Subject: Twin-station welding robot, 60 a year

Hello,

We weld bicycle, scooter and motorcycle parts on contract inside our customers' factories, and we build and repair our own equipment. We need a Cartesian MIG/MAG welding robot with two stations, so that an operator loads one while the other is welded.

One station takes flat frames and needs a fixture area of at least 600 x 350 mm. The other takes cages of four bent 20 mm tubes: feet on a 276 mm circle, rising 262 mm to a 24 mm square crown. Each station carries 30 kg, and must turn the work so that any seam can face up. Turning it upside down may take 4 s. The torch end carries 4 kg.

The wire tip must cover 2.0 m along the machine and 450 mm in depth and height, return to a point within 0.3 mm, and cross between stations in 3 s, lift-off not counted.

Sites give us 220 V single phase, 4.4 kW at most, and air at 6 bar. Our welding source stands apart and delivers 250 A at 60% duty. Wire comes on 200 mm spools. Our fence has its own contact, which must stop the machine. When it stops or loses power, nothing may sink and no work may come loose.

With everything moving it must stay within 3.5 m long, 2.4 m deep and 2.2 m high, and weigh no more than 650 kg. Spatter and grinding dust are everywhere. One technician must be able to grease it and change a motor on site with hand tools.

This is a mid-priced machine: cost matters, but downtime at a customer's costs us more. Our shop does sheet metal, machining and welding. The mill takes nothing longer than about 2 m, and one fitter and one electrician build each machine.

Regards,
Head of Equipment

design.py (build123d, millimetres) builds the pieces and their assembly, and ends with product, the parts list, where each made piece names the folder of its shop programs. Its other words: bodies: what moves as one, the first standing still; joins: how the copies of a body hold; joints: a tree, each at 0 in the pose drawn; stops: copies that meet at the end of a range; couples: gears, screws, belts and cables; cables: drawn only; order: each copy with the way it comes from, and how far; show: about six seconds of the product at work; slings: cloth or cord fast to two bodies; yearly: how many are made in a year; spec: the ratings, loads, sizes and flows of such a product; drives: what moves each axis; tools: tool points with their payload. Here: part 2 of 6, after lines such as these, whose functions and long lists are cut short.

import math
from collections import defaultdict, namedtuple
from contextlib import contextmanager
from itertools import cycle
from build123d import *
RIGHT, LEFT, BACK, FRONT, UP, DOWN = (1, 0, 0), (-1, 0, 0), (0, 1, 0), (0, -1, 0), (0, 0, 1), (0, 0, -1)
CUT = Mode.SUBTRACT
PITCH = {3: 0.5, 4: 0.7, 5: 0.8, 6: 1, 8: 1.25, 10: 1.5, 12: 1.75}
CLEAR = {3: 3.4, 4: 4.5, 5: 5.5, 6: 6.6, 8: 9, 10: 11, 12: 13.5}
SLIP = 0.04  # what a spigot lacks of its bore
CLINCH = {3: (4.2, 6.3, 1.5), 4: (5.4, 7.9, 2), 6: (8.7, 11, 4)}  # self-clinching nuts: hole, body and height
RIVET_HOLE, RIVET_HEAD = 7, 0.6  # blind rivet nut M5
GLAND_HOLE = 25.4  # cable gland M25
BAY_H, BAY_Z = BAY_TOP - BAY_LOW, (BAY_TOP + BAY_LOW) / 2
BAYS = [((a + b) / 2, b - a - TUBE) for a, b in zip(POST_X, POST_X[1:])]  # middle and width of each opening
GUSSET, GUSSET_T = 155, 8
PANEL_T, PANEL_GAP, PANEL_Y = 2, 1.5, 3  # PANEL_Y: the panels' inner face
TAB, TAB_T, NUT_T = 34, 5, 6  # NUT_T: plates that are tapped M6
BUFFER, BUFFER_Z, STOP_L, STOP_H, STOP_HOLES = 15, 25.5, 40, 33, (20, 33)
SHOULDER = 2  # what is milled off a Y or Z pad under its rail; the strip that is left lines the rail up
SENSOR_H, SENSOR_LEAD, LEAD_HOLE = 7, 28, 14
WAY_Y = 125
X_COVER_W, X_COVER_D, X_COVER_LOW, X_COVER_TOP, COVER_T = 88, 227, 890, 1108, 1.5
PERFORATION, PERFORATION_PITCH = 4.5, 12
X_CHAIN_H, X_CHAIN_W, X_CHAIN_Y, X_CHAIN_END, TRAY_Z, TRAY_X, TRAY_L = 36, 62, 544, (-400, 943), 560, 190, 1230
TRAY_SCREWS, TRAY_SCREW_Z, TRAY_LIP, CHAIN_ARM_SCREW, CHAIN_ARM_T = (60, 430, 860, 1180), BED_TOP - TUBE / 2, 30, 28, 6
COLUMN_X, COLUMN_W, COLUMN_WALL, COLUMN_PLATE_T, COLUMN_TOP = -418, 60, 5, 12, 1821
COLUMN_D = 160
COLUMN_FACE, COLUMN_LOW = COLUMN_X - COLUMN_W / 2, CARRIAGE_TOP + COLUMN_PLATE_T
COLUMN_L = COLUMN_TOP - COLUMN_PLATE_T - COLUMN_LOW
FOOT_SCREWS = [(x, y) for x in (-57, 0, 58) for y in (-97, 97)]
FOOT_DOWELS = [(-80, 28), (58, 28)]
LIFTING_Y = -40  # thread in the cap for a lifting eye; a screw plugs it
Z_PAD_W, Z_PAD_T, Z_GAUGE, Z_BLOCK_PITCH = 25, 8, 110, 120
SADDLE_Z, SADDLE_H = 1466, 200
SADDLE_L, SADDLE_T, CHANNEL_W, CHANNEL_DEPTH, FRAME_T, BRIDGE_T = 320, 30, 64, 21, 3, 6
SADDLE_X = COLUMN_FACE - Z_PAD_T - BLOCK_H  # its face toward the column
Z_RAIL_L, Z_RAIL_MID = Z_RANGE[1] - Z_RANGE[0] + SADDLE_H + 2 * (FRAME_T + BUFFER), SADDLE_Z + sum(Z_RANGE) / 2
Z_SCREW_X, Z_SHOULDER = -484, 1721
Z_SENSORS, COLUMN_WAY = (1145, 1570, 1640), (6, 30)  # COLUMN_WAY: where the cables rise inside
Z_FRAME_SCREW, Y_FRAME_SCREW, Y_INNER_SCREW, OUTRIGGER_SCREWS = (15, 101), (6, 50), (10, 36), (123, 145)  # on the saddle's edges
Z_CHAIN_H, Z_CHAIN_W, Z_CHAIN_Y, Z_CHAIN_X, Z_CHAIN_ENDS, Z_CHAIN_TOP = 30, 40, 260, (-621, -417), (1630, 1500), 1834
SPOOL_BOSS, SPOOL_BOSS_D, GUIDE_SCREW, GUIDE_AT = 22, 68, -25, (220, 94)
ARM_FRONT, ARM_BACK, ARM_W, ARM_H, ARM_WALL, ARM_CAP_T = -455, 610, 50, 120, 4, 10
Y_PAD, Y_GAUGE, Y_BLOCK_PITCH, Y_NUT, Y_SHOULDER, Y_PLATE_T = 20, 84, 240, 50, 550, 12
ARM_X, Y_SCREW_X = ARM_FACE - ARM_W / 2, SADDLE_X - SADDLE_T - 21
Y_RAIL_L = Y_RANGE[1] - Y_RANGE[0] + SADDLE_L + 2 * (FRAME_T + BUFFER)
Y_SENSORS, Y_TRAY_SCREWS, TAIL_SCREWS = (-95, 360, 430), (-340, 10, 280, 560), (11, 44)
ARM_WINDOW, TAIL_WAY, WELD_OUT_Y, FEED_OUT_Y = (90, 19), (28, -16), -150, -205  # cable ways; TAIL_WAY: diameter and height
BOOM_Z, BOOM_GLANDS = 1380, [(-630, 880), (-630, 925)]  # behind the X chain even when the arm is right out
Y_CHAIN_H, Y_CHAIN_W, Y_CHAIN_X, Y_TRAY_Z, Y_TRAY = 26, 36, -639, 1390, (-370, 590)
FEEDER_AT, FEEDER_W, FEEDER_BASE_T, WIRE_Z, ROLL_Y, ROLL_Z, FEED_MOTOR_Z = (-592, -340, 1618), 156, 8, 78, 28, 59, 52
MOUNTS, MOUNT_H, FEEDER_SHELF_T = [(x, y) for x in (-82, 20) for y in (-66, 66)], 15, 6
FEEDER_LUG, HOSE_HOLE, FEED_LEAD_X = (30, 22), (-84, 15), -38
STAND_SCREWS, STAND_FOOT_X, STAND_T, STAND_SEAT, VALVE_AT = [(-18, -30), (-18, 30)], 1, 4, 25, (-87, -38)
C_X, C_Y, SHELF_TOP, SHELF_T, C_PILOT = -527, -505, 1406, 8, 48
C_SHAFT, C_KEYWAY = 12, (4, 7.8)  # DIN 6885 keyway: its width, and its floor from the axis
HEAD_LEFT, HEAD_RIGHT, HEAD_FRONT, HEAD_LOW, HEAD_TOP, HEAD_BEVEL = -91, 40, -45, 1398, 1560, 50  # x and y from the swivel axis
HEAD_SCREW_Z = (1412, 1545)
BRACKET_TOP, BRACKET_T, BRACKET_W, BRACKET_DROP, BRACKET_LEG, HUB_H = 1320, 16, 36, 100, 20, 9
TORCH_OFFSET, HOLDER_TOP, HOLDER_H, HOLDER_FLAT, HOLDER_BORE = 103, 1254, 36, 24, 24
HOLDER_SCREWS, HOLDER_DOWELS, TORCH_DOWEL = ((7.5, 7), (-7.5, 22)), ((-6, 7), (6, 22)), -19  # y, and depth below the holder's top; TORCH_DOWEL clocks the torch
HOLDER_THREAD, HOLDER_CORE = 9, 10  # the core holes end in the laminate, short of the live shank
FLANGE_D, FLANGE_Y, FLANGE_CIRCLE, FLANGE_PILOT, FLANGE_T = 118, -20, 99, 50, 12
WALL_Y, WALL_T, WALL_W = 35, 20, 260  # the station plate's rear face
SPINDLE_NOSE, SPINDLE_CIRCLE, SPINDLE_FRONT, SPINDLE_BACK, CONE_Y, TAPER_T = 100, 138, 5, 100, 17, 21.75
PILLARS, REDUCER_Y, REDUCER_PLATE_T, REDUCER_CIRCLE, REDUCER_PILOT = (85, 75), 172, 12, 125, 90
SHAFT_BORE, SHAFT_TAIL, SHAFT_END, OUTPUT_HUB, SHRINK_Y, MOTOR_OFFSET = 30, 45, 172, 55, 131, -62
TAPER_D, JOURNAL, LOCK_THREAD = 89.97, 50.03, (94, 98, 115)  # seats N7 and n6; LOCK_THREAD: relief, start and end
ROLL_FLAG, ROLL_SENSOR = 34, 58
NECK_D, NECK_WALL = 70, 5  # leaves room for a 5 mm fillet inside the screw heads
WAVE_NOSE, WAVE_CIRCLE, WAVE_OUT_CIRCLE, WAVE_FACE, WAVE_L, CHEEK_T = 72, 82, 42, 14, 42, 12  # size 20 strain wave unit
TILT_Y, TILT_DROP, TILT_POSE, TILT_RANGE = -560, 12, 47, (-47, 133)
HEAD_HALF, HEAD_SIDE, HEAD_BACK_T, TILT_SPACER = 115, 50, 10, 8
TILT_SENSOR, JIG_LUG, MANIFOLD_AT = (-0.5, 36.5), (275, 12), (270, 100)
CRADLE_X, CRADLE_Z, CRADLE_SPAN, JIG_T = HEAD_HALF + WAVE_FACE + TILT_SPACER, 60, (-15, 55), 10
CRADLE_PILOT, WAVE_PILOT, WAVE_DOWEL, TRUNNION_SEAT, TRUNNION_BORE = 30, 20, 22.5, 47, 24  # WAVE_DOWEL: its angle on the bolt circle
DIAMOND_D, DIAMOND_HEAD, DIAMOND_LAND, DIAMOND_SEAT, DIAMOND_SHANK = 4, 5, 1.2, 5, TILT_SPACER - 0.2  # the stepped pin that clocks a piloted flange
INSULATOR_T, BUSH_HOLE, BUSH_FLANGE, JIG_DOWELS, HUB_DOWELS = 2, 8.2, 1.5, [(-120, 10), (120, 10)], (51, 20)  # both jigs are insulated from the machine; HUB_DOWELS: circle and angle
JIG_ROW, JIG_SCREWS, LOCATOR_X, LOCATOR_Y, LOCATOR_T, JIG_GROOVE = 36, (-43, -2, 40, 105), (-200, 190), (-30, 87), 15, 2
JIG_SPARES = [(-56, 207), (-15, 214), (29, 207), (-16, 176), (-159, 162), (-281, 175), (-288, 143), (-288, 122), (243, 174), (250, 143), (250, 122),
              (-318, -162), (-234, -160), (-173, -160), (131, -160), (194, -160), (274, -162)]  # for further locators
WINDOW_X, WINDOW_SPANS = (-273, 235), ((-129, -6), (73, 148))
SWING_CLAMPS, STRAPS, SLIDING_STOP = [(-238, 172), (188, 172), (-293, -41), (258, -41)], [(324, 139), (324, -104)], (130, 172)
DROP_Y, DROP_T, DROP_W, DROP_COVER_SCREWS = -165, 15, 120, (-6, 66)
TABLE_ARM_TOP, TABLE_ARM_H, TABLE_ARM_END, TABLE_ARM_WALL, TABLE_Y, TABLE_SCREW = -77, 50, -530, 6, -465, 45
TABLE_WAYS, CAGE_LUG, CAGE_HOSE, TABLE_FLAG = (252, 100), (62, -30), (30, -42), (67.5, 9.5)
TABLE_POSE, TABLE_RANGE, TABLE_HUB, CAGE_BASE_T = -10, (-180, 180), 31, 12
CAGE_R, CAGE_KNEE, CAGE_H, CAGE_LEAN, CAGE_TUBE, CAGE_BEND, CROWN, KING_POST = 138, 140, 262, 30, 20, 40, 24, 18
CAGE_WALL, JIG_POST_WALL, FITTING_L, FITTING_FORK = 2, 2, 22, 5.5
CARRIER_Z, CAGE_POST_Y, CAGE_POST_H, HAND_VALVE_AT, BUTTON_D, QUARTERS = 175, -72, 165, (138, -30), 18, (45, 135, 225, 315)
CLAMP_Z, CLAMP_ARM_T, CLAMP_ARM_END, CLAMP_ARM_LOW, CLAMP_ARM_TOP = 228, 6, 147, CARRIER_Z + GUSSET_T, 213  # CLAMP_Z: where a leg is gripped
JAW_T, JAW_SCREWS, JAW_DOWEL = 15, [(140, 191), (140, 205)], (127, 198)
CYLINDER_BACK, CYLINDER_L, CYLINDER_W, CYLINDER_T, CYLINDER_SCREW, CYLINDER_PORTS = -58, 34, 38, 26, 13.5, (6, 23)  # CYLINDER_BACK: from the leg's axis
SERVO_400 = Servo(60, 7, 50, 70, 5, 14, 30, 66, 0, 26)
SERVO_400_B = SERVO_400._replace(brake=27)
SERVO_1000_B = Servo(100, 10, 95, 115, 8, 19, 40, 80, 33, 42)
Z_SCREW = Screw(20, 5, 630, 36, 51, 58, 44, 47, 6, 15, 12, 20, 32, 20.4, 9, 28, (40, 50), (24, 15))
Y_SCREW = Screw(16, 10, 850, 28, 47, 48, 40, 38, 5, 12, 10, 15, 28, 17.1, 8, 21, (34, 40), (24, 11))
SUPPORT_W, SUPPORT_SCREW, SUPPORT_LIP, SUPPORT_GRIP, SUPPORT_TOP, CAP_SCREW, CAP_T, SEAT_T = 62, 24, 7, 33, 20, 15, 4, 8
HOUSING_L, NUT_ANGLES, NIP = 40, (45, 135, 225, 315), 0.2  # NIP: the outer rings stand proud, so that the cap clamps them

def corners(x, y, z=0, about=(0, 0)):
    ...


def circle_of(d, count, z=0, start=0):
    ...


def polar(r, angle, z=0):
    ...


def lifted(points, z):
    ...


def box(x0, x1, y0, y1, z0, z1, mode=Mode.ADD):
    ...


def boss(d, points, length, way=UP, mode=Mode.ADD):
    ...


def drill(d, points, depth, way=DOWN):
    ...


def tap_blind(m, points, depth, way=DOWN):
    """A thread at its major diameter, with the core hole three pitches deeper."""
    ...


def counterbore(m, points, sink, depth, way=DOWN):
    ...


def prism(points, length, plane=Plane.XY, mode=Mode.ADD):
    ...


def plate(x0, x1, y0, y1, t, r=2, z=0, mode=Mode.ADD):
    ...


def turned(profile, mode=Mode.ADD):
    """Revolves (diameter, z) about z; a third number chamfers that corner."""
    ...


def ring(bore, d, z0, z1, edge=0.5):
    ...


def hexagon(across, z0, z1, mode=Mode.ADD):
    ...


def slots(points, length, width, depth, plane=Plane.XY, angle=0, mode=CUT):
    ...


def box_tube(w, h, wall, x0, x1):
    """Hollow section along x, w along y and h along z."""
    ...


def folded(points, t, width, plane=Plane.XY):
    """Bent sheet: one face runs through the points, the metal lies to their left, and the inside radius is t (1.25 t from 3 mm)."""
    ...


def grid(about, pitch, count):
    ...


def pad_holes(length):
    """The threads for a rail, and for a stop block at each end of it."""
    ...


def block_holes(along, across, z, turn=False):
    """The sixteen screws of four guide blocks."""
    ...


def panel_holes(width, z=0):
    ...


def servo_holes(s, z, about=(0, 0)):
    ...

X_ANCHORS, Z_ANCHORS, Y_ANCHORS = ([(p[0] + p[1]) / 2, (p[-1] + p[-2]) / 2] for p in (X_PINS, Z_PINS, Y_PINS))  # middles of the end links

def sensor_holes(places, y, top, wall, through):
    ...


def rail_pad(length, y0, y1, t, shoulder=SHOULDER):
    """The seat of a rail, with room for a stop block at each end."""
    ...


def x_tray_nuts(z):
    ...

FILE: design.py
def make_x_chain_tray():
    with BuildPart() as p:
        folded([(0, TRAY_SCREW_Z + 14 - TRAY_Z), (0, -PANEL_T), (86, -PANEL_T), (86, TRAY_LIP)], PANEL_T, TRAY_L, Plane.YZ)
        drill(CLEAR[5], [(x, 0, TRAY_SCREW_Z - TRAY_Z) for x in TRAY_SCREWS], PANEL_T, BACK)
        drill(14, [(mid + x - TRAY_X, 0, BAY_Z + z - TRAY_Z) for mid, width in BAYS[2:] for x, z, _ in panel_holes(width)], PANEL_T, BACK)  # over the panels' screws
        drill(CLINCH[4][0], x_tray_nuts(0), PANEL_T)
    return p.part


# ---------------------------------------------------------------- column and saddle

def make_column_foot():
    with BuildPart() as p:
        plate(-102, 74, -108, 108, COLUMN_PLATE_T, 4)
        drill(CLEAR[8], lifted(FOOT_SCREWS, COLUMN_PLATE_T), COLUMN_PLATE_T)
        drill(6, lifted(FOOT_DOWELS, COLUMN_PLATE_T), COLUMN_PLATE_T)
        drill(4, [(SADDLE_X - Z_FRAME_SCREW[0] - COLUMN_X, s * Z_FRAME_SCREW[1], COLUMN_PLATE_T) for s in (-1, 1)], COLUMN_PLATE_T)
    return p.part


def make_column_tube():
    with BuildPart() as p:
        box_tube(COLUMN_D, COLUMN_W, COLUMN_WALL, 0, COLUMN_L)
        sensor_holes([z - COLUMN_LOW for z in Z_SENSORS[1:]], 0, COLUMN_W / 2, COLUMN_WALL, COLUMN_WALL)
        drill(3, [(Z_SENSORS[0] - COLUMN_LOW, 0, COLUMN_W / 2)], COLUMN_WALL)
        drill(LEAD_HOLE, [(Z_SENSORS[0] + SENSOR_LEAD - COLUMN_LOW, 0, COLUMN_W / 2)], COLUMN_WALL)
        drill(28, [(X_CHAIN_END[1] - COLUMN_LOW, COLUMN_D / 2, -COLUMN_WAY[0])], COLUMN_WALL, FRONT)  # cable way
        drill(5, [(Z_RAIL_MID + z - COLUMN_LOW, s * Z_GAUGE / 2, COLUMN_W / 2) for z in pad_holes(Z_RAIL_L) for s in (-1, 1)], COLUMN_WALL)  # the threads of pads and seats run on through the wall
        drill(6, [(Z_SHOULDER - z - COLUMN_LOW, y, COLUMN_W / 2) for y, z in seat_holes(Z_SCREW)], COLUMN_WALL)
    return p.part


def make_column_cap():
    motor = (Z_SCREW_X - COLUMN_X, 0)
    with BuildPart() as p:
        plate(-120, COLUMN_W / 2, -96, 96, COLUMN_PLATE_T, 5, -COLUMN_PLATE_T)
        drill(SERVO_1000_B.pilot, [(*motor, 0)], 4)
        chamfer(p.edges().filter_by(GeomType.CIRCLE).group_by(SortBy.RADIUS)[-1].sort_by(Axis.Z)[-1], 0.5)
        drill(46, [(*motor, 0)], COLUMN_PLATE_T)
        drill(28, [(*COLUMN_WAY, 0)], COLUMN_PLATE_T)
        drill(8, servo_holes(SERVO_1000_B, 0, motor) + [(0, LIFTING_Y, 0)], COLUMN_PLATE_T)
    return p.part


def make_column_gusset():
    with BuildPart() as p:
        prism([(6, 0), (43, 0), (10, 290), (4, 565), (0, 565), (0, 6)], GUSSET_T)
        drill(15, [(20, 22, GUSSET_T)], GUSSET_T)
    return p.part


def make_z_rail_pad():
    with BuildPart() as p:
        rail_pad(Z_RAIL_L, -Z_PAD_W / 2, Z_PAD_W / 2, Z_PAD_T)
    return p.part


def make_support_seat():
    with BuildPart() as p:
        plate(-SUPPORT_W / 2, SUPPORT_W / 2, -18, 18, SEAT_T)
        drill(6, [(s * SUPPORT_SCREW, 0, SEAT_T) for s in (-1, 1)], SEAT_T)
    return p.part


def support_middle(s):
    return (SUPPORT_LIP - 2 * s.width) / 2


def seat_holes(s):
    """The screws of both supports: across the ball screw, and along it from its shoulder."""
    return [(k * SUPPORT_SCREW, z) for k in (-1, 1) for z in (support_middle(s), s.length - 4 - support_middle(s))]


def screw_support(s):
    """Takes the pair of fixed bearings, or the floating one; the screw runs along z."""
    face = NIP - 2 * s.width
    box(-SUPPORT_W / 2, SUPPORT_W / 2, -s.height, SUPPORT_TOP, face, SUPPORT_LIP)
    turned([(0, face), (s.seat + 1, face), (s.seat, face + 0.5), (s.seat, 0), (s.seat - 5, 0), (s.seat - 5, SUPPORT_LIP), (0, SUPPORT_LIP)], CUT)
    counterbore(6, [(k * SUPPORT_SCREW, SUPPORT_TOP, support_middle(s)) for k in (-1, 1)], SUPPORT_TOP + s.height - SUPPORT_GRIP, SUPPORT_TOP + s.height, FRONT)
    tap_blind(4, corners(CAP_SCREW, CAP_SCREW, face), 10, UP)


def make_z_screw_support():
    with BuildPart() as p:
        screw_support(Z_SCREW)
    return p.part


def make_y_screw_support():
    with BuildPart() as p:
        screw_support(Y_SCREW)
    return p.part


def bearing_cap(s):
    plate(-20, 20, -20, 20, CAP_T, 4)
    drill(s.seat - 5, [(0, 0, CAP_T)], CAP_T)
    drill(CLEAR[4], corners(CAP_SCREW, CAP_SCREW, CAP_T), CAP_T)


def make_z_bearing_cap():
    with BuildPart() as p:
        bearing_cap(Z_SCREW)
    return p.part


def make_y_bearing_cap():
    with BuildPart() as p:
        bearing_cap(Y_SCREW)
    return p.part


def nut_housing(s):
    seat = s.flat / 2 + 1
    box(-30, 30, 1 - s.height, seat, 0, HOUSING_L)
    turned([(0, 0), (s.nut + 1, 0), (s.nut, 0.5), (s.nut, HOUSING_L), (0, HOUSING_L)], CUT)
    tap_blind(s.screw, [polar(s.circle / 2, a) for a in NUT_ANGLES], 12, UP)
    tap_blind(5, [(x, seat, HOUSING_L / 2 + z) for x, z, _ in corners(*s.feet)], 13, FRONT)


def make_z_nut_housing():
    with BuildPart() as p:
        nut_housing(Z_SCREW)
    return p.part


def make_y_nut_housing():
    with BuildPart() as p:
        nut_housing(Y_SCREW)
    return p.part


def make_saddle():
    """Lift blocks on the face at z = 0, arm blocks on the other; x runs rearward."""
    with BuildPart() as p:
        box(-SADDLE_L / 2, SADDLE_L / 2, -SADDLE_H / 2, SADDLE_H / 2, -SADDLE_T, 0)
        box(-CHANNEL_W / 2, CHANNEL_W / 2, -SADDLE_H / 2, SADDLE_H / 2, -CHANNEL_DEPTH, 0, CUT)
        counterbore(5, block_holes(Z_BLOCK_PITCH, Z_GAUGE, -SADDLE_T, turn=True), 10, SADDLE_T, UP)
        counterbore(5, block_holes(Y_BLOCK_PITCH, Y_GAUGE, 0) + corners(*Y_SCREW.feet[::-1], 0, (Y_NUT, 0)), 10, SADDLE_T)
        drill(CLEAR[5], corners(*Z_SCREW.feet), SADDLE_T)
        for s in (-1, 1):
            tap_blind(4, [(k * Z_FRAME_SCREW[1], s * SADDLE_H / 2, -Z_FRAME_SCREW[0]) for k in (-1, 1)], 10, (0, -s, 0))
            tap_blind(4, [(s * SADDLE_L / 2, k * y, -z) for z, y in (Y_FRAME_SCREW, Y_INNER_SCREW) for k in (-1, 1)], 10, (-s, 0, 0))
        tap_blind(6, [(x, SADDLE_H / 2, -SADDLE_T / 2) for x in OUTRIGGER_SCREWS], 14, FRONT)
    return p.part


def make_z_bellows_frame():
    with BuildPart() as p:
        plate(-48, 35, -108, 108, FRAME_T, 3)
        prism([(40, -70), (40, 70), (10, 70, 2), (10, 33, 2), (-22, 33, 2), (-22, -33, 2), (10, -33, 2), (10, -70, 2)], FRAME_T, mode=CUT)
        drill(CLEAR[4], [(-Z_FRAME_SCREW[0], s * Z_FRAME_SCREW[1], FRAME_T) for s in (-1, 1)], FRAME_T)
    return p.part


def make_y_bellows_frame():
    with BuildPart() as p:
        plate(-77, 0, -73, 73, FRAME_T, 3)
        plate(-90, -40, -56, 56, FRAME_T, mode=CUT)
        drill(CLEAR[4], [(-x, s * y, FRAME_T) for x, y in (Y_FRAME_SCREW, Y_INNER_SCREW) for s in (-1, 1)], FRAME_T)
    return p.part


def make_saddle_cover():
    with BuildPart() as p:
        folded([(-12, -COVER_T), (37.5, -COVER_T), (37.5, 77)], COVER_T, SADDLE_H - 2, Plane.XY.offset(1 - SADDLE_H / 2))
        drill(CLEAR[4], [(-Y_FRAME_SCREW[0], 0, s * Y_FRAME_SCREW[1]) for s in (-1, 1)], COVER_T, FRONT)
        box(-12, -4, -COVER_T, 0, -Y_INNER_SCREW[1] - 6, Y_INNER_SCREW[1] + 6, CUT)  # the bellows frame stays screwed on when the cover is off
    return p.part


def make_chain_bridge():
    """Lies on the saddle and reaches over the arm to both drag chains."""
    with BuildPart() as p:
        plate(Y_CHAIN_X - Y_CHAIN_W / 2 - SADDLE_X, -2, 111, 158, BRIDGE_T, 3)
        drill(CLEAR[6], [(-SADDLE_T / 2, y, BRIDGE_T) for y in OUTRIGGER_SCREWS], BRIDGE_T)
        drill(4, [(Y_CHAIN_X - SADDLE_X + s * (Y_CHAIN_W / 2 - 7), Y_ANCHORS[0].X - WAY_Y, BRIDGE_T) for s in (-1, 1)], BRIDGE_T)
    return p.part


def post_nuts(x):
    return [(x, s * (Z_CHAIN_W / 2 - 9), Z_ANCHORS[0].Y - SADDLE_Z - SADDLE_H / 2 - BRIDGE_T) for s in (-1, 1)]


def make_chain_post():
    with BuildPart() as p:
        folded([(0, 20), (0, -23), (48, -23)], PANEL_T, 120)
        drill(CLINCH[4][0], post_nuts(0), PANEL_T, RIGHT)
    return p.part


def make_chain_lug():
    with BuildPart() as p:
        plate(WAY_Y + COLUMN_D / 2 - Z_CHAIN_Y, 22, -22, 22, TAB_T)
        drill(4, [(s * (Z_CHAIN_W / 2 - 9), 0, TAB_T) for s in (-1, 1)], TAB_T)
    return p.part


def make_spool_boss():
    with BuildPart() as p:
        turned([(0, 0), (SPOOL_BOSS_D, 0, 1), (SPOOL_BOSS_D, SPOOL_BOSS, 1), (0, SPOOL_BOSS)])
        tap_blind(12, [(0, 0, SPOOL_BOSS)], 13)
        tap_blind(5, [(0, GUIDE_SCREW, SPOOL_BOSS)], 10)
    return p.part


def make_wire_guide_arm():
    with BuildPart() as p:
        folded([(-34, SPOOL_BOSS), (GUIDE_AT[0], SPOOL_BOSS), (GUIDE_AT[0], GUIDE_AT[1] + 12)], TAB_T, SPOOL_BOSS_D, Plane.YZ.offset(-SPOOL_BOSS_D / 2))
        drill(CLEAR[12], [(0, 0, SPOOL_BOSS)], 5, UP)
        drill(CLEAR[5], [(0, GUIDE_SCREW, SPOOL_BOSS)], 5, UP)
        drill(8, [(0, *GUIDE_AT)], 5, FRONT)
    return p.part


# ---------------------------------------------------------------- arm, feeder stand and head

def make_arm_tube():
    """x runs rearward, y up, z toward the saddle."""
    with BuildPart() as p:
        box_tube(ARM_H, ARM_W, ARM_WALL, ARM_FRONT, ARM_BACK)
        sensor_holes(Y_SENSORS, 0, ARM_W / 2, ARM_WALL, ARM_WALL)
        drill(4, [(y, -30, -ARM_W / 2) for y in Y_TRAY_SCREWS], ARM_WALL, UP)
        drill(36, [(*ARM_WINDOW, -ARM_W / 2)], ARM_WALL, UP)
        drill(6, [(Y_SHOULDER - y, z, ARM_W / 2) for z, y in seat_holes(Y_SCREW)], ARM_WALL)  # the seats' threads run on through the wall
        drill(36, [(y, ARM_H / 2, 0) for y in (WELD_OUT_Y, FEED_OUT_Y)], ARM_WALL, FRONT)
    return p.part


def make_y_rail_pad():
    with BuildPart() as p:
        rail_pad(Y_RAIL_L, -Y_PAD / 2, Y_PAD / 2 + SHOULDER, Y_PAD)
    return p.part


def make_tail_cap():
    with BuildPart() as p:
        plate(2 - ARM_W / 2, ARM_W / 2 - 2, 2 - ARM_H / 2, ARM_H / 2 - 2, ARM_CAP_T, 4)
        drill(6, corners(*TAIL_SCREWS, ARM_CAP_T), ARM_CAP_T)
        drill(TAIL_WAY[0] + 5, [(0, -TAIL_WAY[1], ARM_CAP_T)], ARM_CAP_T)
    return p.part


def make_y_motor_plate():
    motor = (Y_SCREW_X - ARM_X, 0)
    with BuildPart() as p:
        plate(-ARM_W / 2, 92, -73, 73, Y_PLATE_T, 4)
        drill(SERVO_400.pilot, [(*motor, Y_PLATE_T)], Y_PLATE_T)
        chamfer(p.edges().filter_by(GeomType.CIRCLE).group_by(SortBy.RADIUS)[-1].sort_by(Axis.Z)[-1], 0.5)
        drill(5, servo_holes(SERVO_400, Y_PLATE_T, motor), Y_PLATE_T)
        drill(CLEAR[6], corners(*TAIL_SCREWS, Y_PLATE_T), Y_PLATE_T)
        drill(TAIL_WAY[0], [(0, -TAIL_WAY[1], Y_PLATE_T)], Y_PLATE_T)
    return p.part


def make_cable_boom():
    """Holds the upper end of the hanging cable and hose; the origin is the middle of the arm's tail."""
    glands, low = [(x - ARM_X, y - ARM_BACK - ARM_CAP_T - Y_PLATE_T) for x, y in BOOM_GLANDS], BOOM_Z - SADDLE_Z
    left, end = glands[0][0] - 22, glands[1][1] + 25
    with BuildPart() as p:
        folded([(0, 10 - TAIL_SCREWS[1]), (0, low), (end, low)], TAB_T, ARM_W / 2 - left, Plane.YZ.offset(left))
        prism([(left, 0), (-ARM_W / 2, 0), (-ARM_W / 2, 140), (left, 220)], -low, Plane.XY.offset(low), CUT)  # clears the Y motor's leads
        drill(CLEAR[6], [(s * TAIL_SCREWS[0], 0, -TAIL_SCREWS[1]) for s in (-1, 1)], TAB_T, BACK)
        drill(GLAND_HOLE, lifted(glands, low), TAB_T, UP)
    return p.part


def y_tray_nuts(z):
    return [(Y_CHAIN_X - ARM_X + ARM_W / 2 + s * (Y_CHAIN_W / 2 - 7), Y_ANCHORS[1].X, z) for s in (-1, 1)]


def make_y_chain_tray():
    with BuildPart() as p:
        folded([(-47, 16), (-47, -PANEL_T), (0, -PANEL_T), (0, 56)], PANEL_T, Y_TRAY[1] - Y_TRAY[0], Plane.XZ.offset(-Y_TRAY[1]))
        drill(CLEAR[4], [(0, y, SADDLE_Z - 30 - Y_TRAY_Z) for y in Y_TRAY_SCREWS], PANEL_T, LEFT)
        drill(CLINCH[4][0], y_tray_nuts(0), PANEL_T)
    return p.part


def make_head_plate():
    with BuildPart() as p:
        plate(HEAD_LEFT, HEAD_RIGHT, -73, HEAD_TOP - SADDLE_Z - 2, ARM_CAP_T)
        drill(36, [(ARM_X - C_X, 10, ARM_CAP_T)], ARM_CAP_T)
        for x, way in ((HEAD_LEFT, RIGHT), (HEAD_RIGHT, LEFT)):
            tap_blind(4, [(x, z - SADDLE_Z, ARM_CAP_T / 2) for z in HEAD_SCREW_Z], 8, way)
    return p.part


def make_head_shelf():
    with BuildPart() as p:
        plate(-38, 38, -40, ARM_FRONT - ARM_CAP_T - C_Y, SHELF_T, 2, -SHELF_T)
        turned([(0, 0), (C_PILOT + 1, 0), (C_PILOT, -0.5), (C_PILOT, -SHELF_T), (0, -SHELF_T)], CUT)
        drill(4, circle_of(60, 4), SHELF_T)
    return p.part


def head_outline():
    back, left, right = ARM_FRONT + 3 - C_Y, HEAD_LEFT - COVER_T, HEAD_RIGHT + COVER_T
    return [(left, back), (left, HEAD_FRONT + HEAD_BEVEL), (left + HEAD_BEVEL, HEAD_FRONT), (right, HEAD_FRONT), (right, back)]


def make_head_cover():
    with BuildPart() as p:
        folded(head_outline(), COVER_T, HEAD_TOP - HEAD_LOW)
        drill(PERFORATION, [(x, HEAD_FRONT, z) for x, z in grid((0, 93), (PERFORATION_PITCH, 11.5), (6, 8))], COVER_T, BACK)
        drill(CLEAR[4], [(HEAD_LEFT - COVER_T, ARM_FRONT - ARM_CAP_T / 2 - C_Y, z - HEAD_LOW) for z in HEAD_SCREW_Z], HEAD_RIGHT - HEAD_LEFT + 2 * COVER_T, RIGHT)
    return p.part


def make_head_lid():
    with BuildPart() as p:
        prism([(x, y, 2 * COVER_T) for x, y in head_outline()], COVER_T)
    return p.part


def make_swivel_hub():
    with BuildPart() as p:
        turned([(C_SHAFT, 0, 0.3), (29, 0, 0.5), (29, HUB_H, 4), (C_SHAFT, HUB_H, 0.3)])
        box(0, C_KEYWAY[1], -C_KEYWAY[0] / 2, C_KEYWAY[0] / 2, 0, HUB_H, CUT)
    return p.part


def make_torch_bracket():
    outer = HOLDER_FLAT - TORCH_OFFSET
    inner = outer + BRACKET_LEG
    with BuildPart() as p:
        prism([(23, 0), (outer + 14, 0), (outer, -14), (outer, -BRACKET_DROP), (inner - 6, -BRACKET_DROP), (inner, 6 - BRACKET_DROP), (inner, -BRACKET_T, 8), (23, -BRACKET_T)], BRACKET_W, Plane.XZ.offset(-BRACKET_W / 2))
        drill(C_SHAFT, [(0, 0, 0)], BRACKET_T)
        box(0, C_KEYWAY[1], -C_KEYWAY[0] / 2, C_KEYWAY[0] / 2, -BRACKET_T, 0, CUT)
        drill(17, [(0, 0, -BRACKET_T)], 5.5, UP)
        for d, holes, depth in ((CLEAR[5], HOLDER_SCREWS, BRACKET_LEG), (6, HOLDER_DOWELS, 10)):
            drill(d, [(outer, y, HOLDER_TOP - BRACKET_TOP - z) for y, z in holes], depth, RIGHT)
    return p.part


def make_torch_holder():
    """Laminate: it insulates the torch from the machine."""
    with BuildPart() as p:
        ring(HOLDER_BORE, 54, -HOLDER_H, 0, 1)
        box(HOLDER_FLAT, 30, -20, 20, -HOLDER_H, 0, CUT)
        for d, depth in ((5, HOLDER_THREAD), (5 - PITCH[5], HOLDER_CORE)):
            drill(d, [(HOLDER_FLAT, y, -z) for y, z in HOLDER_SCREWS], depth, LEFT)
        drill(6, [(HOLDER_FLAT, y, -z) for y, z in HOLDER_DOWELS], 10, LEFT)
        drill(4, [(TORCH_DOWEL, 0, -HOLDER_H)], 8, UP)
    return p.part


def stand_height():
    return FEEDER_AT[2] - FEEDER_BASE_T - MOUNT_H - FEEDER_SHELF_T - SADDLE_Z - ARM_H / 2 - STAND_SEAT


def make_stand_seat():
    """Lifts the stand over the drag chain when the arm is right back."""
    with BuildPart() as p:
        box(-45, 45, -17.5, 17.5, 0, STAND_SEAT)
        tap_blind(6, [(y, 0, STAND_SEAT) for _, y in STAND_SCREWS], 12)
    return p.part


def make_feeder_stand():
    with BuildPart() as p:
        folded([(-7, stand_height()), (-40, stand_height()), (-40, 0), (18, 0)], STAND_T, 110, Plane.XZ.offset(-55))
        drill(CLINCH[6][0], lifted(STAND_SCREWS, stand_height()), STAND_T)
        drill(CLEAR[6], [(STAND_FOOT_X, y, STAND_T) for _, y in STAND_SCREWS], STAND_T)
    return p.part


def make_feeder_shelf():
    with BuildPart() as p:
        plate(-94, 32, -FEEDER_W / 2, FEEDER_W / 2, FEEDER_SHELF_T, 6)
        drill(6, lifted(MOUNTS, FEEDER_SHELF_T), FEEDER_SHELF_T)
        drill(CLEAR[6], lifted(STAND_SCREWS, FEEDER_SHELF_T), FEEDER_SHELF_T)
    return p.part


def make_feeder_base():
    with BuildPart() as p:
        plate(-100, 32, -FEEDER_W / 2, FEEDER_W / 2, FEEDER_BASE_T, 3, -FEEDER_BASE_T)
        drill(CLEAR[6], lifted(MOUNTS, 0) + [(0, s * 40, 0) for s in (-1, 1)] + [(*VALVE_AT, 0)], FEEDER_BASE_T)
        for s in (-1, 1):
            tap_blind(4, [(x, s * FEEDER_W / 2, -FEEDER_BASE_T / 2) for x in (-93, -33)], 8, (0, -s, 0))
    return p.part


def make_feeder_cover():
    w = FEEDER_W / 2 + COVER_T
    with BuildPart() as p:
        folded([(w, -10), (w, 112), (-w, 112), (-w, -10)], COVER_T, 76, Plane.YZ.offset(-100.5))
        drill(CLEAR[4], [(x, -w, -FEEDER_BASE_T / 2) for x in (-93, -33)], 2 * w, BACK)
        drill(18, [(x, -w, z) for x, z in (HOSE_HOLE, (FEED_LEAD_X, FEED_MOTOR_Z))], 2 * w, BACK)
    return p.part


def make_feeder_cover_side():
    with BuildPart() as p:
        plate(-FEEDER_W / 2 - COVER_T, FEEDER_W / 2 + COVER_T, -10, 112, COVER_T, 2 * COVER_T)
    return p.part


# ---------------------------------------------------------------- roll spindles: z runs rearward from the front face

def make_spindle_housing():
    front, back = CONE_Y + TAPER_T, SPINDLE_BACK - TAPER_T
    with BuildPart() as p:
        turned([(TAPER_D, SPINDLE_FRONT, 1), (SPINDLE_NOSE - 2 * SLIP, SPINDLE_FRONT, 1), (SPINDLE_NOSE - 2 * SLIP, WALL_Y), (160, WALL_Y, 1), (160, WALL_Y + 15, 1), (108, WALL_Y + 15),
                (108, SPINDLE_BACK, 1), (TAPER_D, SPINDLE_BACK, 1), (TAPER_D, back), (80, back), (80, front), (TAPER_D, front)])
        drill(CLEAR[10], circle_of(SPINDLE_CIRCLE, 6, WALL_Y + 15), 15)
    return p.part

def make_roll_shaft():
    """Bored right through, so that the station's leads leave on its axis."""
    face, back, (relief, start, end) = FLANGE_Y, -3, LOCK_THREAD
    with BuildPart() as p:
        turned([(SHAFT_BORE, face + 5, 1), (FLANGE_PILOT, face + 5), (FLANGE_PILOT, face, 0.5), (FLANGE_D, face, 1), (FLANGE_D, back, 1),
                (70, back), (70, CONE_Y - 1, 0.9), (60, CONE_Y - 1), (60, CONE_Y),  # seal land and shoulder
                (JOURNAL, CONE_Y), (JOURNAL, relief), (47.6, relief), (47.6, start), (50, start), (50, end, 1),  # journals, relief, M50 x 1.5
                (SHAFT_TAIL - 0.01, end), (SHAFT_TAIL - 0.01, SHAFT_END, 1), (SHAFT_BORE, SHAFT_END, 1)])  # h6, for the shrink disc
        drill(10, circle_of(FLANGE_CIRCLE, 6, face, 30), back - face, UP)
        drill(8, [(FLANGE_CIRCLE / 2, 0, face)], back - face, UP)
    return p.part


def make_reducer_pillar():
    with BuildPart() as p:
        turned([(0, 0), (24, 0, 0.5), (24, REDUCER_Y - WALL_Y, 0.5), (0, REDUCER_Y - WALL_Y)])
        tap_blind(10, [(0, 0, 0)], 21, UP)
        tap_blind(10, [(0, 0, REDUCER_Y - WALL_Y)], 21)
    return p.part


def make_reducer_plate():
    t = REDUCER_PLATE_T
    with BuildPart() as p:
        plate(-102, 102, -94, 94, t, 12)
        turned([(0, 0), (REDUCER_PILOT, 0), (REDUCER_PILOT, t - 0.5), (REDUCER_PILOT + 1, t), (0, t)], CUT)
        drill(CLEAR[10], corners(*PILLARS, t), t)
        drill(CLEAR[8], circle_of(REDUCER_CIRCLE, 6, t), t)
        drill(3, [polar(ROLL_SENSOR, -30, t)], t)
    return p.part


def make_neck_flange():
    with BuildPart() as p:
        turned([(SHAFT_BORE, -FLANGE_T, 1), (FLANGE_D, -FLANGE_T, 1), (FLANGE_D, 0, 0.5), (FLANGE_PILOT - SLIP, 0), (FLANGE_PILOT - SLIP, 4, 0.5), (SHAFT_BORE, 4, 1)])
        drill(CLEAR[10], circle_of(FLANGE_CIRCLE, 6, 0, 30), FLANGE_T)
        drill(8, [(FLANGE_CIRCLE / 2, 0, 0)], FLANGE_T)
    return p.part


def neck(length):
    boss(NECK_D, [(0, 0, 0)], length)
    drill(NECK_D - 2 * NECK_WALL, [(0, 0, length)], length)


# ---------------------------------------------------------------- left station: tilt head and window jig

def make_long_neck():
    with BuildPart() as p:
        neck(FLANGE_Y - FLANGE_T - TILT_Y - HEAD_SIDE - HEAD_BACK_T)
    return p.part


def make_tilt_back_plate():
    with BuildPart() as p:
        plate(-HEAD_HALF - CHEEK_T - 6, HEAD_HALF + CHEEK_T + 6, -HEAD_SIDE, HEAD_SIDE, HEAD_BACK_T)
        drill(56, [(0, TILT_DROP, HEAD_BACK_T)], HEAD_BACK_T)
        for s in (-1, 1):
            tap_blind(4, [(k * 90, s * HEAD_SIDE, HEAD_BACK_T / 2) for k in (-1, 1)], 8, (0, -s, 0))
    return p.part


def wave_seat():
    """Pilot and threads for the strain wave unit, which lies on the plate's top."""
    turned([(0, 0), (WAVE_NOSE + 1, 0), (WAVE_NOSE, -0.5), (WAVE_NOSE, -CHEEK_T), (0, -CHEEK_T)], CUT)
    drill(5, circle_of(WAVE_CIRCLE, 8, 0, 22.5), CHEEK_T)


def wave_dowel(z, side=1):
    """The pin that clocks a strain wave unit's output; side is -1 on a piece that faces it."""
    return [polar(WAVE_OUT_CIRCLE / 2, side * WAVE_DOWEL, z)]


def cheek():
    prism([(HEAD_SIDE, -HEAD_SIDE), (HEAD_SIDE, HEAD_SIDE), (-HEAD_SIDE, HEAD_SIDE, 45), (-HEAD_SIDE, -HEAD_SIDE, 45)], CHEEK_T, Plane.XY.offset(-CHEEK_T))


def make_drive_cheek():
    with BuildPart() as p:
        cheek()
        wave_seat()
    return p.part


def make_idle_cheek():
    with BuildPart() as p:
        cheek()
        turned([(0, 0), (TRUNNION_SEAT + 1, 0), (TRUNNION_SEAT, -0.5), (TRUNNION_SEAT, -10), (42, -10), (42, -CHEEK_T), (0, -CHEEK_T)], CUT)
        drill(3, [(*TILT_SENSOR, 0)], CHEEK_T)
        drill(9, circle_of(WAVE_CIRCLE, 8, 0, 22.5) + servo_holes(SERVO_400_B, 0), CHEEK_T)  # for the driver, and for the home switch's lead
    return p.part


def make_tilt_cover():
    s, flat = HEAD_SIDE + PANEL_T, 25
    with BuildPart() as p:
        folded([(s + 10, s), (-flat, s), (-s, flat), (-s, -flat), (-flat, -s), (s + 10, -s)], PANEL_T, 2 * HEAD_HALF - 1, Plane.YZ.offset(0.5 - HEAD_HALF))
        drill(CLEAR[4], [(k * 90, HEAD_SIDE + HEAD_BACK_T / 2, s) for k in (-1, 1)], 2 * s)
    return p.part


def make_tilt_spacer():
    with BuildPart() as p:
        turned([(0, -3), (WAVE_PILOT - SLIP, -3, 0.5), (WAVE_PILOT - SLIP, 0), (60, 0, 0.5), (60, TILT_SPACER, 0.5), (CRADLE_PILOT - SLIP, TILT_SPACER), (CRADLE_PILOT - SLIP, TILT_SPACER + 5, 0.5), (0, TILT_SPACER + 5)])
        drill(CLEAR[6], circle_of(WAVE_OUT_CIRCLE, 8, TILT_SPACER), TILT_SPACER)
        drill(DIAMOND_SEAT, circle_of(WAVE_OUT_CIRCLE, 2, TILT_SPACER, -WAVE_DOWEL), TILT_SPACER)  # a pin stands out of each face
    return p.part


def make_trunnion():
    """Hollow, for the return lead and the air hose."""
    with BuildPart() as p:
        turned([(TRUNNION_BORE, -12, 0.5), (30.01, -12, 0.5), (30.01, -2.5), (34, -2.5), (34, 1), (54, 1, 0.5), (54, TILT_SPACER, 0.5), (CRADLE_PILOT - SLIP, TILT_SPACER), (CRADLE_PILOT - SLIP, TILT_SPACER + 5, 0.5), (TRUNNION_BORE, TILT_SPACER + 5, 0.5)])
        drill(6, circle_of(WAVE_OUT_CIRCLE, 8, TILT_SPACER), TILT_SPACER)
    return p.part


def make_cradle_side():
    with BuildPart() as p:
        prism([(CRADLE_SPAN[1], CRADLE_Z), (CRADLE_SPAN[0], CRADLE_Z), (-31, 20, 20), (-31, -31, 28), (26, -31, 28), (CRADLE_SPAN[1], 40, 20)], CHEEK_T)
        drill(CRADLE_PILOT, [(0, 0, CHEEK_T)], CHEEK_T)
        drill(CLEAR[6], circle_of(WAVE_OUT_CIRCLE, 8, CHEEK_T), CHEEK_T)
        drill(DIAMOND_D, wave_dowel(CHEEK_T), CHEEK_T)
        drill(4, [(sum(CRADLE_SPAN) / 2, CRADLE_Z, CHEEK_T / 2)], 13, FRONT)
        tap_blind(6, [(y, CRADLE_Z, CHEEK_T / 2) for y in (CRADLE_SPAN[0] + 12, CRADLE_SPAN[1] - 12)], 15, FRONT)
    return p.part


def cradle_screws(z):
    return corners(CRADLE_X + CHEEK_T / 2, (CRADLE_SPAN[1] - CRADLE_SPAN[0]) / 2 - 12, z, (0, sum(CRADLE_SPAN) / 2))


def cradle_dowels(z):
    return [(s * (CRADLE_X + CHEEK_T / 2), sum(CRADLE_SPAN) / 2, z) for s in (-1, 1)]


def make_cradle_bar():
    with BuildPart() as p:
        plate(-CRADLE_X - CHEEK_T - 4, CRADLE_X + CHEEK_T + 4, *CRADLE_SPAN, JIG_T)
        counterbore(6, cradle_screws(JIG_T), 6.5, JIG_T)
        drill(6, [(x, JIG_ROW, JIG_T) for x in JIG_SCREWS], JIG_T)
        drill(4, cradle_dowels(JIG_T), JIG_T)
        drill(6, lifted(JIG_DOWELS, JIG_T), 8)
    return p.part


def make_jig_insulator():
    with BuildPart() as p:
        plate(-CRADLE_X - CHEEK_T - 7, CRADLE_X + CHEEK_T + 7, CRADLE_SPAN[0], CRADLE_SPAN[1] + 3, INSULATOR_T)
        drill(CLEAR[6], lifted([(x, JIG_ROW) for x in JIG_SCREWS] + JIG_DOWELS, INSULATOR_T), INSULATOR_T)
    return p.part


def make_window_jig():
    with BuildPart() as p:
        prism([(-333, -177, 15), (290, -177, 15), (290, -145, 8), (348, -145, 5), (348, -64, 5), (290, -64, 8), (290, 111, 8), (348, 111, 8), (348, 168, 8), (303, 168, 10),
               (280, 200, 15), (224, 200, 10), (196, 224, 10), (-231, 224, 10), (-250, 200, 10), (-333, 200, 15)], JIG_T)
        for span in WINDOW_SPANS:
            plate(*WINDOW_X, *span, JIG_T, 3, mode=CUT)
        slots([(x, y) for x in (-293, 258) for y in (-110, 58)], 48, 9, JIG_T, angle=90)
        slots([(-20, -152)], 28, 9, JIG_T, angle=90)
        slots([(-19, JIG_ROW)], 500, 4, JIG_GROOVE, Plane.XY.offset(JIG_T - JIG_GROOVE))
        slots([(x - 8, y + s * 10) for x, y in STRAPS for s in (-1, 1)], 56, 4, JIG_GROOVE, Plane.XY.offset(JIG_T - JIG_GROOVE))
        drill(CLEAR[6], [(x + s * 11, JIG_ROW, JIG_T) for x in LOCATOR_X for s in (-1, 1)], JIG_T)
        drill(BUSH_HOLE, [(x, JIG_ROW, JIG_T) for x in JIG_SCREWS], JIG_T)
        drill(6, lifted(JIG_DOWELS, 0), 8, UP)
        drill(7, lifted(JIG_SPARES, JIG_T), JIG_T)
        drill(5, [(x + s * 12, y + s * 17, JIG_T) for x, y in SWING_CLAMPS for s in (-1, 1)] + [(x, y + s * 20, JIG_T) for x, y in STRAPS for s in (-1, 1)] + [(*SLIDING_STOP, JIG_T)], JIG_T)
        drill(6, lifted([JIG_LUG, MANIFOLD_AT], JIG_T), JIG_T)
        drill(11, lifted(SWING_CLAMPS, JIG_T), JIG_T)  # air from below
    return p.part


def make_edge_stop():
    with BuildPart() as p:
        plate(-30, 30, -8, 34, GUSSET_T, 3)
        drill(6, [(s * 14, 24, GUSSET_T) for s in (-1, 1)], GUSSET_T)
    return p.part


def make_locator_bar():
    with BuildPart() as p:
        plate(-22, 22, LOCATOR_Y[0] - 12, LOCATOR_Y[1] + 12, JIG_T, 3)
        drill(6, [(s * 11, JIG_ROW, JIG_T) for s in (-1, 1)] + [(s * 13, y, JIG_T) for s in (-1, 1) for y in LOCATOR_Y], JIG_T)
    return p.part


def make_locator():
    with BuildPart() as p:
        prism([(-20, 0), (20, 0), (20, 8), (6, 8, 1), (6, 38, 2), (-6, 38, 2), (-6, 8, 1), (-20, 8)], LOCATOR_T, Plane.XY.offset(-LOCATOR_T / 2))
        drill(CLEAR[6], [(s * 13, 0, 0) for s in (-1, 1)], 8, BACK)
    return p.part


def make_strap():
    with BuildPart() as p:
        plate(-6, 6, -29, 29, JIG_T)
        drill(CLEAR[5], [(0, s * 20, JIG_T) for s in (-1, 1)], JIG_T)
    return p.part


def make_sliding_stop():
    with BuildPart() as p:
        plate(-9, 9, -22, 32, TAB_T, 3)
        slots([(0, 9)], 30, CLEAR[5], TAB_T, angle=90)
    return p.part


# ---------------------------------------------------------------- right station: drop arm, table and cage jig

def make_short_neck():
    with BuildPart() as p:
        neck(FLANGE_Y - FLANGE_T - DROP_Y)
    return p.part


def make_drop_plate():
    with BuildPart() as p:
        prism([(-DROP_W / 2 - 6, -150, 4), (DROP_W / 2 + 6, -150, 4), (DROP_W / 2 + 6, -65, 4), (54, -40, 4), (54, 80, 4), (-54, 80, 4), (-54, -40, 4), (-DROP_W / 2 - 6, -65, 4)], DROP_T)
        drill(40, [(0, 0, DROP_T)], DROP_T)
        drill(11, circle_of(FLANGE_CIRCLE, 6, DROP_T, 30), DROP_T)  # for the driver
        for s in (-1, 1):
            tap_blind(4, [(s * 54, z, DROP_T / 2) for z in DROP_COVER_SCREWS], 8, (-s, 0, 0))
    return p.part


def drop_cover_outline():
    return [(-54 - COVER_T, 0), (-54 - COVER_T, -74), (54 + COVER_T, -74), (54 + COVER_T, 0)]


def make_drop_cover():
    with BuildPart() as p:
        folded(drop_cover_outline(), COVER_T, 105, Plane.XY.offset(-24))
        drill(CLEAR[4], [(-60, -DROP_T / 2, z) for z in DROP_COVER_SCREWS], 120, RIGHT)
    return p.part


def make_drop_cover_lid():
    with BuildPart() as p:
        prism([(x, y, 2 * COVER_T) for x, y in drop_cover_outline()], COVER_T)
    return p.part


def make_table_arm():
    """x runs rearward from the table's axis."""
    with BuildPart() as p:
        box_tube(DROP_W, TABLE_ARM_H, TABLE_ARM_WALL, TABLE_ARM_END - TABLE_Y, DROP_Y - DROP_T - TABLE_Y)
        drill(96, [(0, 0, TABLE_ARM_H / 2)], TABLE_ARM_H)
        drill(6, corners(TABLE_SCREW, TABLE_SCREW, TABLE_ARM_H / 2), TABLE_ARM_WALL)
        drill(28, [(TABLE_WAYS[0], 0, TABLE_ARM_H / 2), (TABLE_WAYS[1], 0, TABLE_ARM_WALL - TABLE_ARM_H / 2)], TABLE_ARM_WALL)  # cable ways
        drill(18, [(x, -DROP_W / 2, 0) for x in (-10, 90)], DROP_W, BACK)
    return p.part


def make_table_plate():
    with BuildPart() as p:
        plate(-53, 53, -53, 53, CHEEK_T, 4, -CHEEK_T)
        wave_seat()
        drill(CLEAR[6], corners(TABLE_SCREW, TABLE_SCREW), CHEEK_T)
        drill(3, [(-12, -46, 0)], CHEEK_T)  # home switch
    return p.part


def hub_dowels(z):
    return circle_of(HUB_DOWELS[0], 2, z, HUB_DOWELS[1])


def make_table_hub():
    with BuildPart() as p:
        turned([(0, -3), (WAVE_PILOT - SLIP, -3, 0.5), (WAVE_PILOT - SLIP, 0), (70, 0, 1), (70, 14, 1), (62, 14), (62, TABLE_HUB, 1), (0, TABLE_HUB)])
        drill(CLEAR[6], circle_of(WAVE_OUT_CIRCLE, 4, TABLE_HUB), TABLE_HUB)
        counterbore(6, circle_of(WAVE_OUT_CIRCLE, 4, TABLE_HUB, 45), 7, TABLE_HUB)
        drill(DIAMOND_SEAT, wave_dowel(0, -1), DIAMOND_SHANK + 2, UP)
        drill(6, hub_dowels(TABLE_HUB), 9)
        drill(6, [polar(35, *TABLE_FLAG)], 10.5, polar(-1, TABLE_FLAG[0]))  # home flag
    return p.part


def make_hub_insulator():
    with BuildPart() as p:
        boss(70, [(0, 0, 0)], INSULATOR_T)
        drill(CLEAR[6], circle_of(WAVE_OUT_CIRCLE, 4, INSULATOR_T) + hub_dowels(INSULATOR_T), INSULATOR_T)
    return p.part


def button_places(z):
    """A button stands beside the foot of each leg."""
    return [tuple(Vector(CAGE_R, -(CAGE_TUBE + BUTTON_D) / 2, z).rotate(Axis.Z, a)) for a in QUARTERS]


def make_cage_base():
    lobe = [(25, -90), (78, -134), (104, -134), (134, -104), (134, -60), (90, -25)]
    with BuildPart() as p:
        prism([(*tuple(Vector(*q).rotate(Axis.Z, a))[:2], 10) for a in (0, 90, 180, 270) for q in lobe], CAGE_BASE_T, Plane.XY.offset(-CAGE_BASE_T))
        plate(80, 156, -70, 2, CAGE_BASE_T, 6, -CAGE_BASE_T)  # ear for the hand valve
        drill(BUSH_HOLE, circle_of(WAVE_OUT_CIRCLE, 4), CAGE_BASE_T)
        drill(6, hub_dowels(-CAGE_BASE_T), 9, UP)
        drill(13, [(*CAGE_HOSE, 0)], CAGE_BASE_T)
        drill(6, button_places(0) + [(*CAGE_LUG, 0)], CAGE_BASE_T)
        drill(4, [(HAND_VALVE_AT[0], HAND_VALVE_AT[1] + s * 20, 0) for s in (-1, 1)], CAGE_BASE_T)
    return p.part


def cage_line():
    """The corners of a cage tube's centre line, as radius and height."""
    return [(CAGE_R, 0), (CAGE_R, CAGE_KNEE), (CAGE_R - (CAGE_H - CAGE_KNEE) * math.tan(math.radians(CAGE_LEAN)), CAGE_H), (CROWN / 2, CAGE_H)]


def make_cage_tube():
    """A leg of the work: the robot welds four of them to the crown."""
    with BuildPart() as p:
        with BuildLine(Plane.XZ):
            FilletPolyline(*cage_line(), radius=CAGE_BEND)
        with BuildSketch():
            with Locations((CAGE_R, 0)):
                Circle(CAGE_TUBE / 2)
                Circle(CAGE_TUBE / 2 - CAGE_WALL, mode=CUT)
        sweep()
    return p.part


def make_crown():
    with BuildPart() as p:
        box(-CROWN / 2, CROWN / 2, -CROWN / 2, CROWN / 2, -14, 14)
        drill(6.1, [(0, 0, -14)], 11, UP)  # sits on the king post's pin
    return p.part


def make_king_post():
    with BuildPart() as p:
        boss(KING_POST, [(0, 0, 0)], CAGE_H - 14)
        drill(6, [(0, 0, CAGE_H - 14)], 10)
    return p.part


def make_clamp_carrier():
    with BuildPart() as p:
        plate(-42, 42, -42, 42, GUSSET_T, 10)
        drill(KING_POST + 0.3, [(0, 0, GUSSET_T)], GUSSET_T)
        drill(9, circle_of(WAVE_OUT_CIRCLE, 4, GUSSET_T, 45), GUSSET_T)  # for the driver
    return p.part


def by_leg(out, up=0):
    """Radius and height of a point so far outward from a leg's axis, and so far up along it from where it is gripped."""
    grip = Vector(CAGE_R - (CLAMP_Z - CAGE_KNEE) * math.tan(math.radians(CAGE_LEAN)), CLAMP_Z)
    return tuple(grip + Vector(out, up).rotate(Axis.Z, CAGE_LEAN))[:2]


def make_clamp_arm():
    """The leg lies against its side, between the cylinder and the lug that it carries."""
    with BuildPart() as p:
        prism([(20, CLAMP_ARM_LOW), (CLAMP_ARM_END, CLAMP_ARM_LOW, 3), (CLAMP_ARM_END, CLAMP_ARM_TOP, 3), (80, CLAMP_ARM_TOP, 10), (56, 230, 6), (36, 230, 6), (20, CLAMP_ARM_TOP, 6)], CLAMP_ARM_T)
        drill(4, lifted([by_leg(CYLINDER_BACK + CYLINDER_L / 2, s * CYLINDER_SCREW) for s in (-1, 1)], CLAMP_ARM_T), CLAMP_ARM_T)
        drill(CLEAR[5], lifted(JAW_SCREWS, CLAMP_ARM_T), CLAMP_ARM_T)
        drill(6, [(*JAW_DOWEL, CLAMP_ARM_T)], CLAMP_ARM_T)
    return p.part


def make_cage_lug():
    """The fixed jaw. It overhangs the sloping leg, so that the work stays in when the jig is inverted."""
    r, lean = CAGE_TUBE / 2, math.radians(CAGE_LEAN)
    heel, root = (by_leg(out, (z - CLAMP_Z - out * math.sin(lean)) / math.cos(lean)) for out, z in ((r, CLAMP_ARM_LOW), (r + 9, CLAMP_ARM_TOP)))
    with BuildPart() as p:
        prism([(*heel, 2), (CLAMP_ARM_END, CLAMP_ARM_LOW, 3), (CLAMP_ARM_END, CLAMP_ARM_TOP, 3), (*root, 8), (*by_leg(r + 9, 10), 3), (*by_leg(r, 10), 1)], JAW_T)
        drill(5, lifted(JAW_SCREWS, JAW_T), JAW_T)
        drill(6, [(*JAW_DOWEL, JAW_T)], JAW_T)
    return p.part


def make_jig_post():
    with BuildPart() as p:
        box_tube(30, 30, JIG_POST_WALL, 0, CAGE_POST_H)
    return p.part


def make_jig_post_cap():
    with BuildPart() as p:
        plate(-14, 14, -14, 14, JIG_T, 3)
        drill(12, [(0, 0, JIG_T)], JIG_T)
    return p.part


def make_locating_spindle():
    with BuildPart() as p:
        turned([(0, -9), (12.04, -9, 0.5), (12.04, 0), (14, 0), (14, 18), (10, 18), (10, 80), (14, 80), (14, 100, 1.5), (0, 100)])
    return p.part


def make_locating_button():
    with BuildPart() as p:
        turned([(CLEAR[6], 0), (BUTTON_D, 0), (BUTTON_D, 6, 1), (CLEAR[6], 6)])
    return p.part


# ---------------------------------------------------------------- standard parts

def make_cap_screw(m, length):  # ISO 4762
    head, key = {3: (5.5, 2.5), 4: (7, 3), 5: (8.5, 4), 6: (10, 5), 8: (13, 6), 10: (16, 8)}[m]
    with BuildPart() as p:
        turned([(0, -length), (m, -length, min(0.12 * m, 0.6)), (m, 0), (head, 0), (head, m, 0.08 * m), (0, m)])
        hexagon(key, 0.45 * m, m, CUT)
    return p.part


def make_button_screw(m, length):  # ISO 7380
    head, key = {3: (5.7, 2), 4: (7.6, 2.5), 5: (9.5, 3), 6: (10.5, 4)}[m]
    with BuildPart() as p:
        turned([(0, -length), (m, -length, min(0.12 * m, 0.6)), (m, 0), (head, 0), (head, 0.08 * m), (0.9 * head, 0.22 * m), (0.5 * head, 0.55 * m), (0, 0.55 * m)])
        hexagon(key, 0.22 * m, m, CUT)
    return p.part


def make_set_screw(m, length):  # ISO 4026
    with BuildPart() as p:
        turned([(0, -length), (m, -length, 0.6), (m, 0), (0, 0)])
        hexagon(m / 2, -2.3, 0, CUT)
    return p.part


def make_dowel(d, length):  # ISO 2338
    with BuildPart() as p:
        turned([(0, 0), (d, 0, d / 10), (d, length, d / 10), (0, length)])
    return p.part


def make_diamond_pin():
    """The shank below z = 0 is a press fit, and the mating flange shuts it in. The head slides in an H7 hole, and bears there only on its two lands, along y."""
    shank, head, land = DIAMOND_SEAT + 0.02, DIAMOND_D - 0.01, DIAMOND_LAND / 2  # p6 and g6
    tip = land + math.sqrt((head / 2) ** 2 - land ** 2)
    with BuildPart() as p:
        turned([(0, 0), (head, 0), (head, DIAMOND_HEAD, 0.6), (0, DIAMOND_HEAD)])
        prism([(tip, 0), (0, tip), (-tip, 0), (0, -tip)], DIAMOND_HEAD, mode=Mode.INTERSECT)
        box(-0.4 * DIAMOND_D, 0.4 * DIAMOND_D, -tip, tip, 0, DIAMOND_HEAD, Mode.INTERSECT)
        turned([(0, -DIAMOND_SHANK), (shank, -DIAMOND_SHANK, 0.4), (shank, 0), (0, 0)])
    return p.part


def make_plain_ring(bore, d, width):
    with BuildPart() as p:
        ring(bore, d, 0, width, 0.3)
    return p.part


def make_insulating_bush():
    with BuildPart() as p:
        turned([(6.2, -10), (8, -10, 0.3), (8, 0), (14, 0), (14, BUSH_FLANGE), (6.2, BUSH_FLANGE)])
    return p.part


def make_standoff(m):
    with BuildPart() as p:
        hexagon(1.5 * m + 1, 0, 10)
        boss(m, [(0, 0, 0)], 2 * m, DOWN)
        drill(m, [(0, 0, 10)], 2 * m)
    return p.part


def make_lock_nut(m, d, face, width):  # GUK, with a nylon insert
    with BuildPart() as p:
        turned([(m, 0), (face, 0), (d, width / 4), (d, width), (m, width)])
        with PolarLocations(d / 2, 4):
            Box(4, d / 8, 2 * width, mode=CUT)
    return p.part


def groove(s):
    return {12: 11.5, 15: 14.3}[s.journal]


def make_circlip(s):  # DIN 471
    with BuildPart() as p:
        boss(s.journal + 3, [(0, -0.4, 0)], 1)
        boss(3.6, [(k * 2.6, s.journal / 2 + 1, 0) for k in (-1, 1)], 1)
        drill(groove(s), [(0, 0, 1)], 1)
        drill(1.7, [(k * 2.6, s.journal / 2 + 1.2, 1) for k in (-1, 1)], 1)
        box(-0.7, 0.7, 0, s.journal, 0, 1, CUT)
    return p.part


def make_taper_cup():  # 30210, its back on z = 0
    with BuildPart() as p:
        turned([(74.5, 0), (90, 0, 1), (90, 17, 0.5), (84.2, 17)])
    return p.part


def make_taper_cone():  # 30210: inner ring and the envelope of its rollers
    with BuildPart() as p:
        turned([(50, 1.75, 0.5), (59, 1.75), (59, 3.5), (75.2, 1.5), (83.5, 16), (68, 18.5), (68, TAPER_T), (50, TAPER_T, 1)])
    return p.part


def make_trunnion_ring(outer):  # 6906; the inner ring carries the envelope of its balls
    with BuildPart() as p:
        ring(*((41.2, TRUNNION_SEAT) if outer else (30, 41)), 0, 9, 0.3)
        with Locations((0, 0, 4.5)):
            Torus(19.25, 2.45 if outer else 2.4, mode=CUT if outer else Mode.ADD)
    return p.part


def make_shaft_seal():  # DIN 3760 A 70 x 90 x 10
    with BuildPart() as p:
        turned([(73, 0), (90, 0, 0.5), (90, 10, 0.5), (86, 10), (86, 2), (76, 2), (75, 8), (70, 8), (70, 7)])
    return p.part


def make_buffer():
    with BuildPart() as p:
        turned([(0, -8), (4, -8), (4, 0), (BUFFER, 0), (BUFFER, BUFFER, 1), (0, BUFFER)])
    return p.part


def make_stand_off_insulator():
    with BuildPart() as p:
        turned([(0, -6), (6, -6), (6, 0), (20, 0), (20, 4), (15, 7.5), (20, 11), (20, MOUNT_H), (6, MOUNT_H), (6, 5), (0, 5)])
    return p.part


def make_earth_stud():  # ISO 13918 PT M6 x 16
    with BuildPart() as p:
        turned([(0, 0), (7.5, 0), (7.5, 1), (5.3, 1), (5.3, 2), (6, 2), (6, 16, 0.6), (0, 16)])
    return p.part


def make_main_earth_stud():  # self-clinching, M6 x 20
    with BuildPart() as p:
        turned([(0, 0), (6, 0), (6, 20, 0.6), (0, 20)])
    return p.part


def make_clinch_nut(m):
    hole, body, high = CLINCH[m]
    with BuildPart() as p:
        turned([(m, -0.9), (hole, -0.9), (hole, 0), (body, 0), (body, high), (m, high)])
    return p.part


def make_rivet_nut():
    with BuildPart() as p:
        turned([(5, -9.8), (RIVET_HOLE, -9.8, 0.4), (RIVET_HOLE, 0), (7.9, 0), (7.9, RIVET_HEAD), (5.6, RIVET_HEAD), (5.6, -4.3), (5, -4.3)])
    return p.part
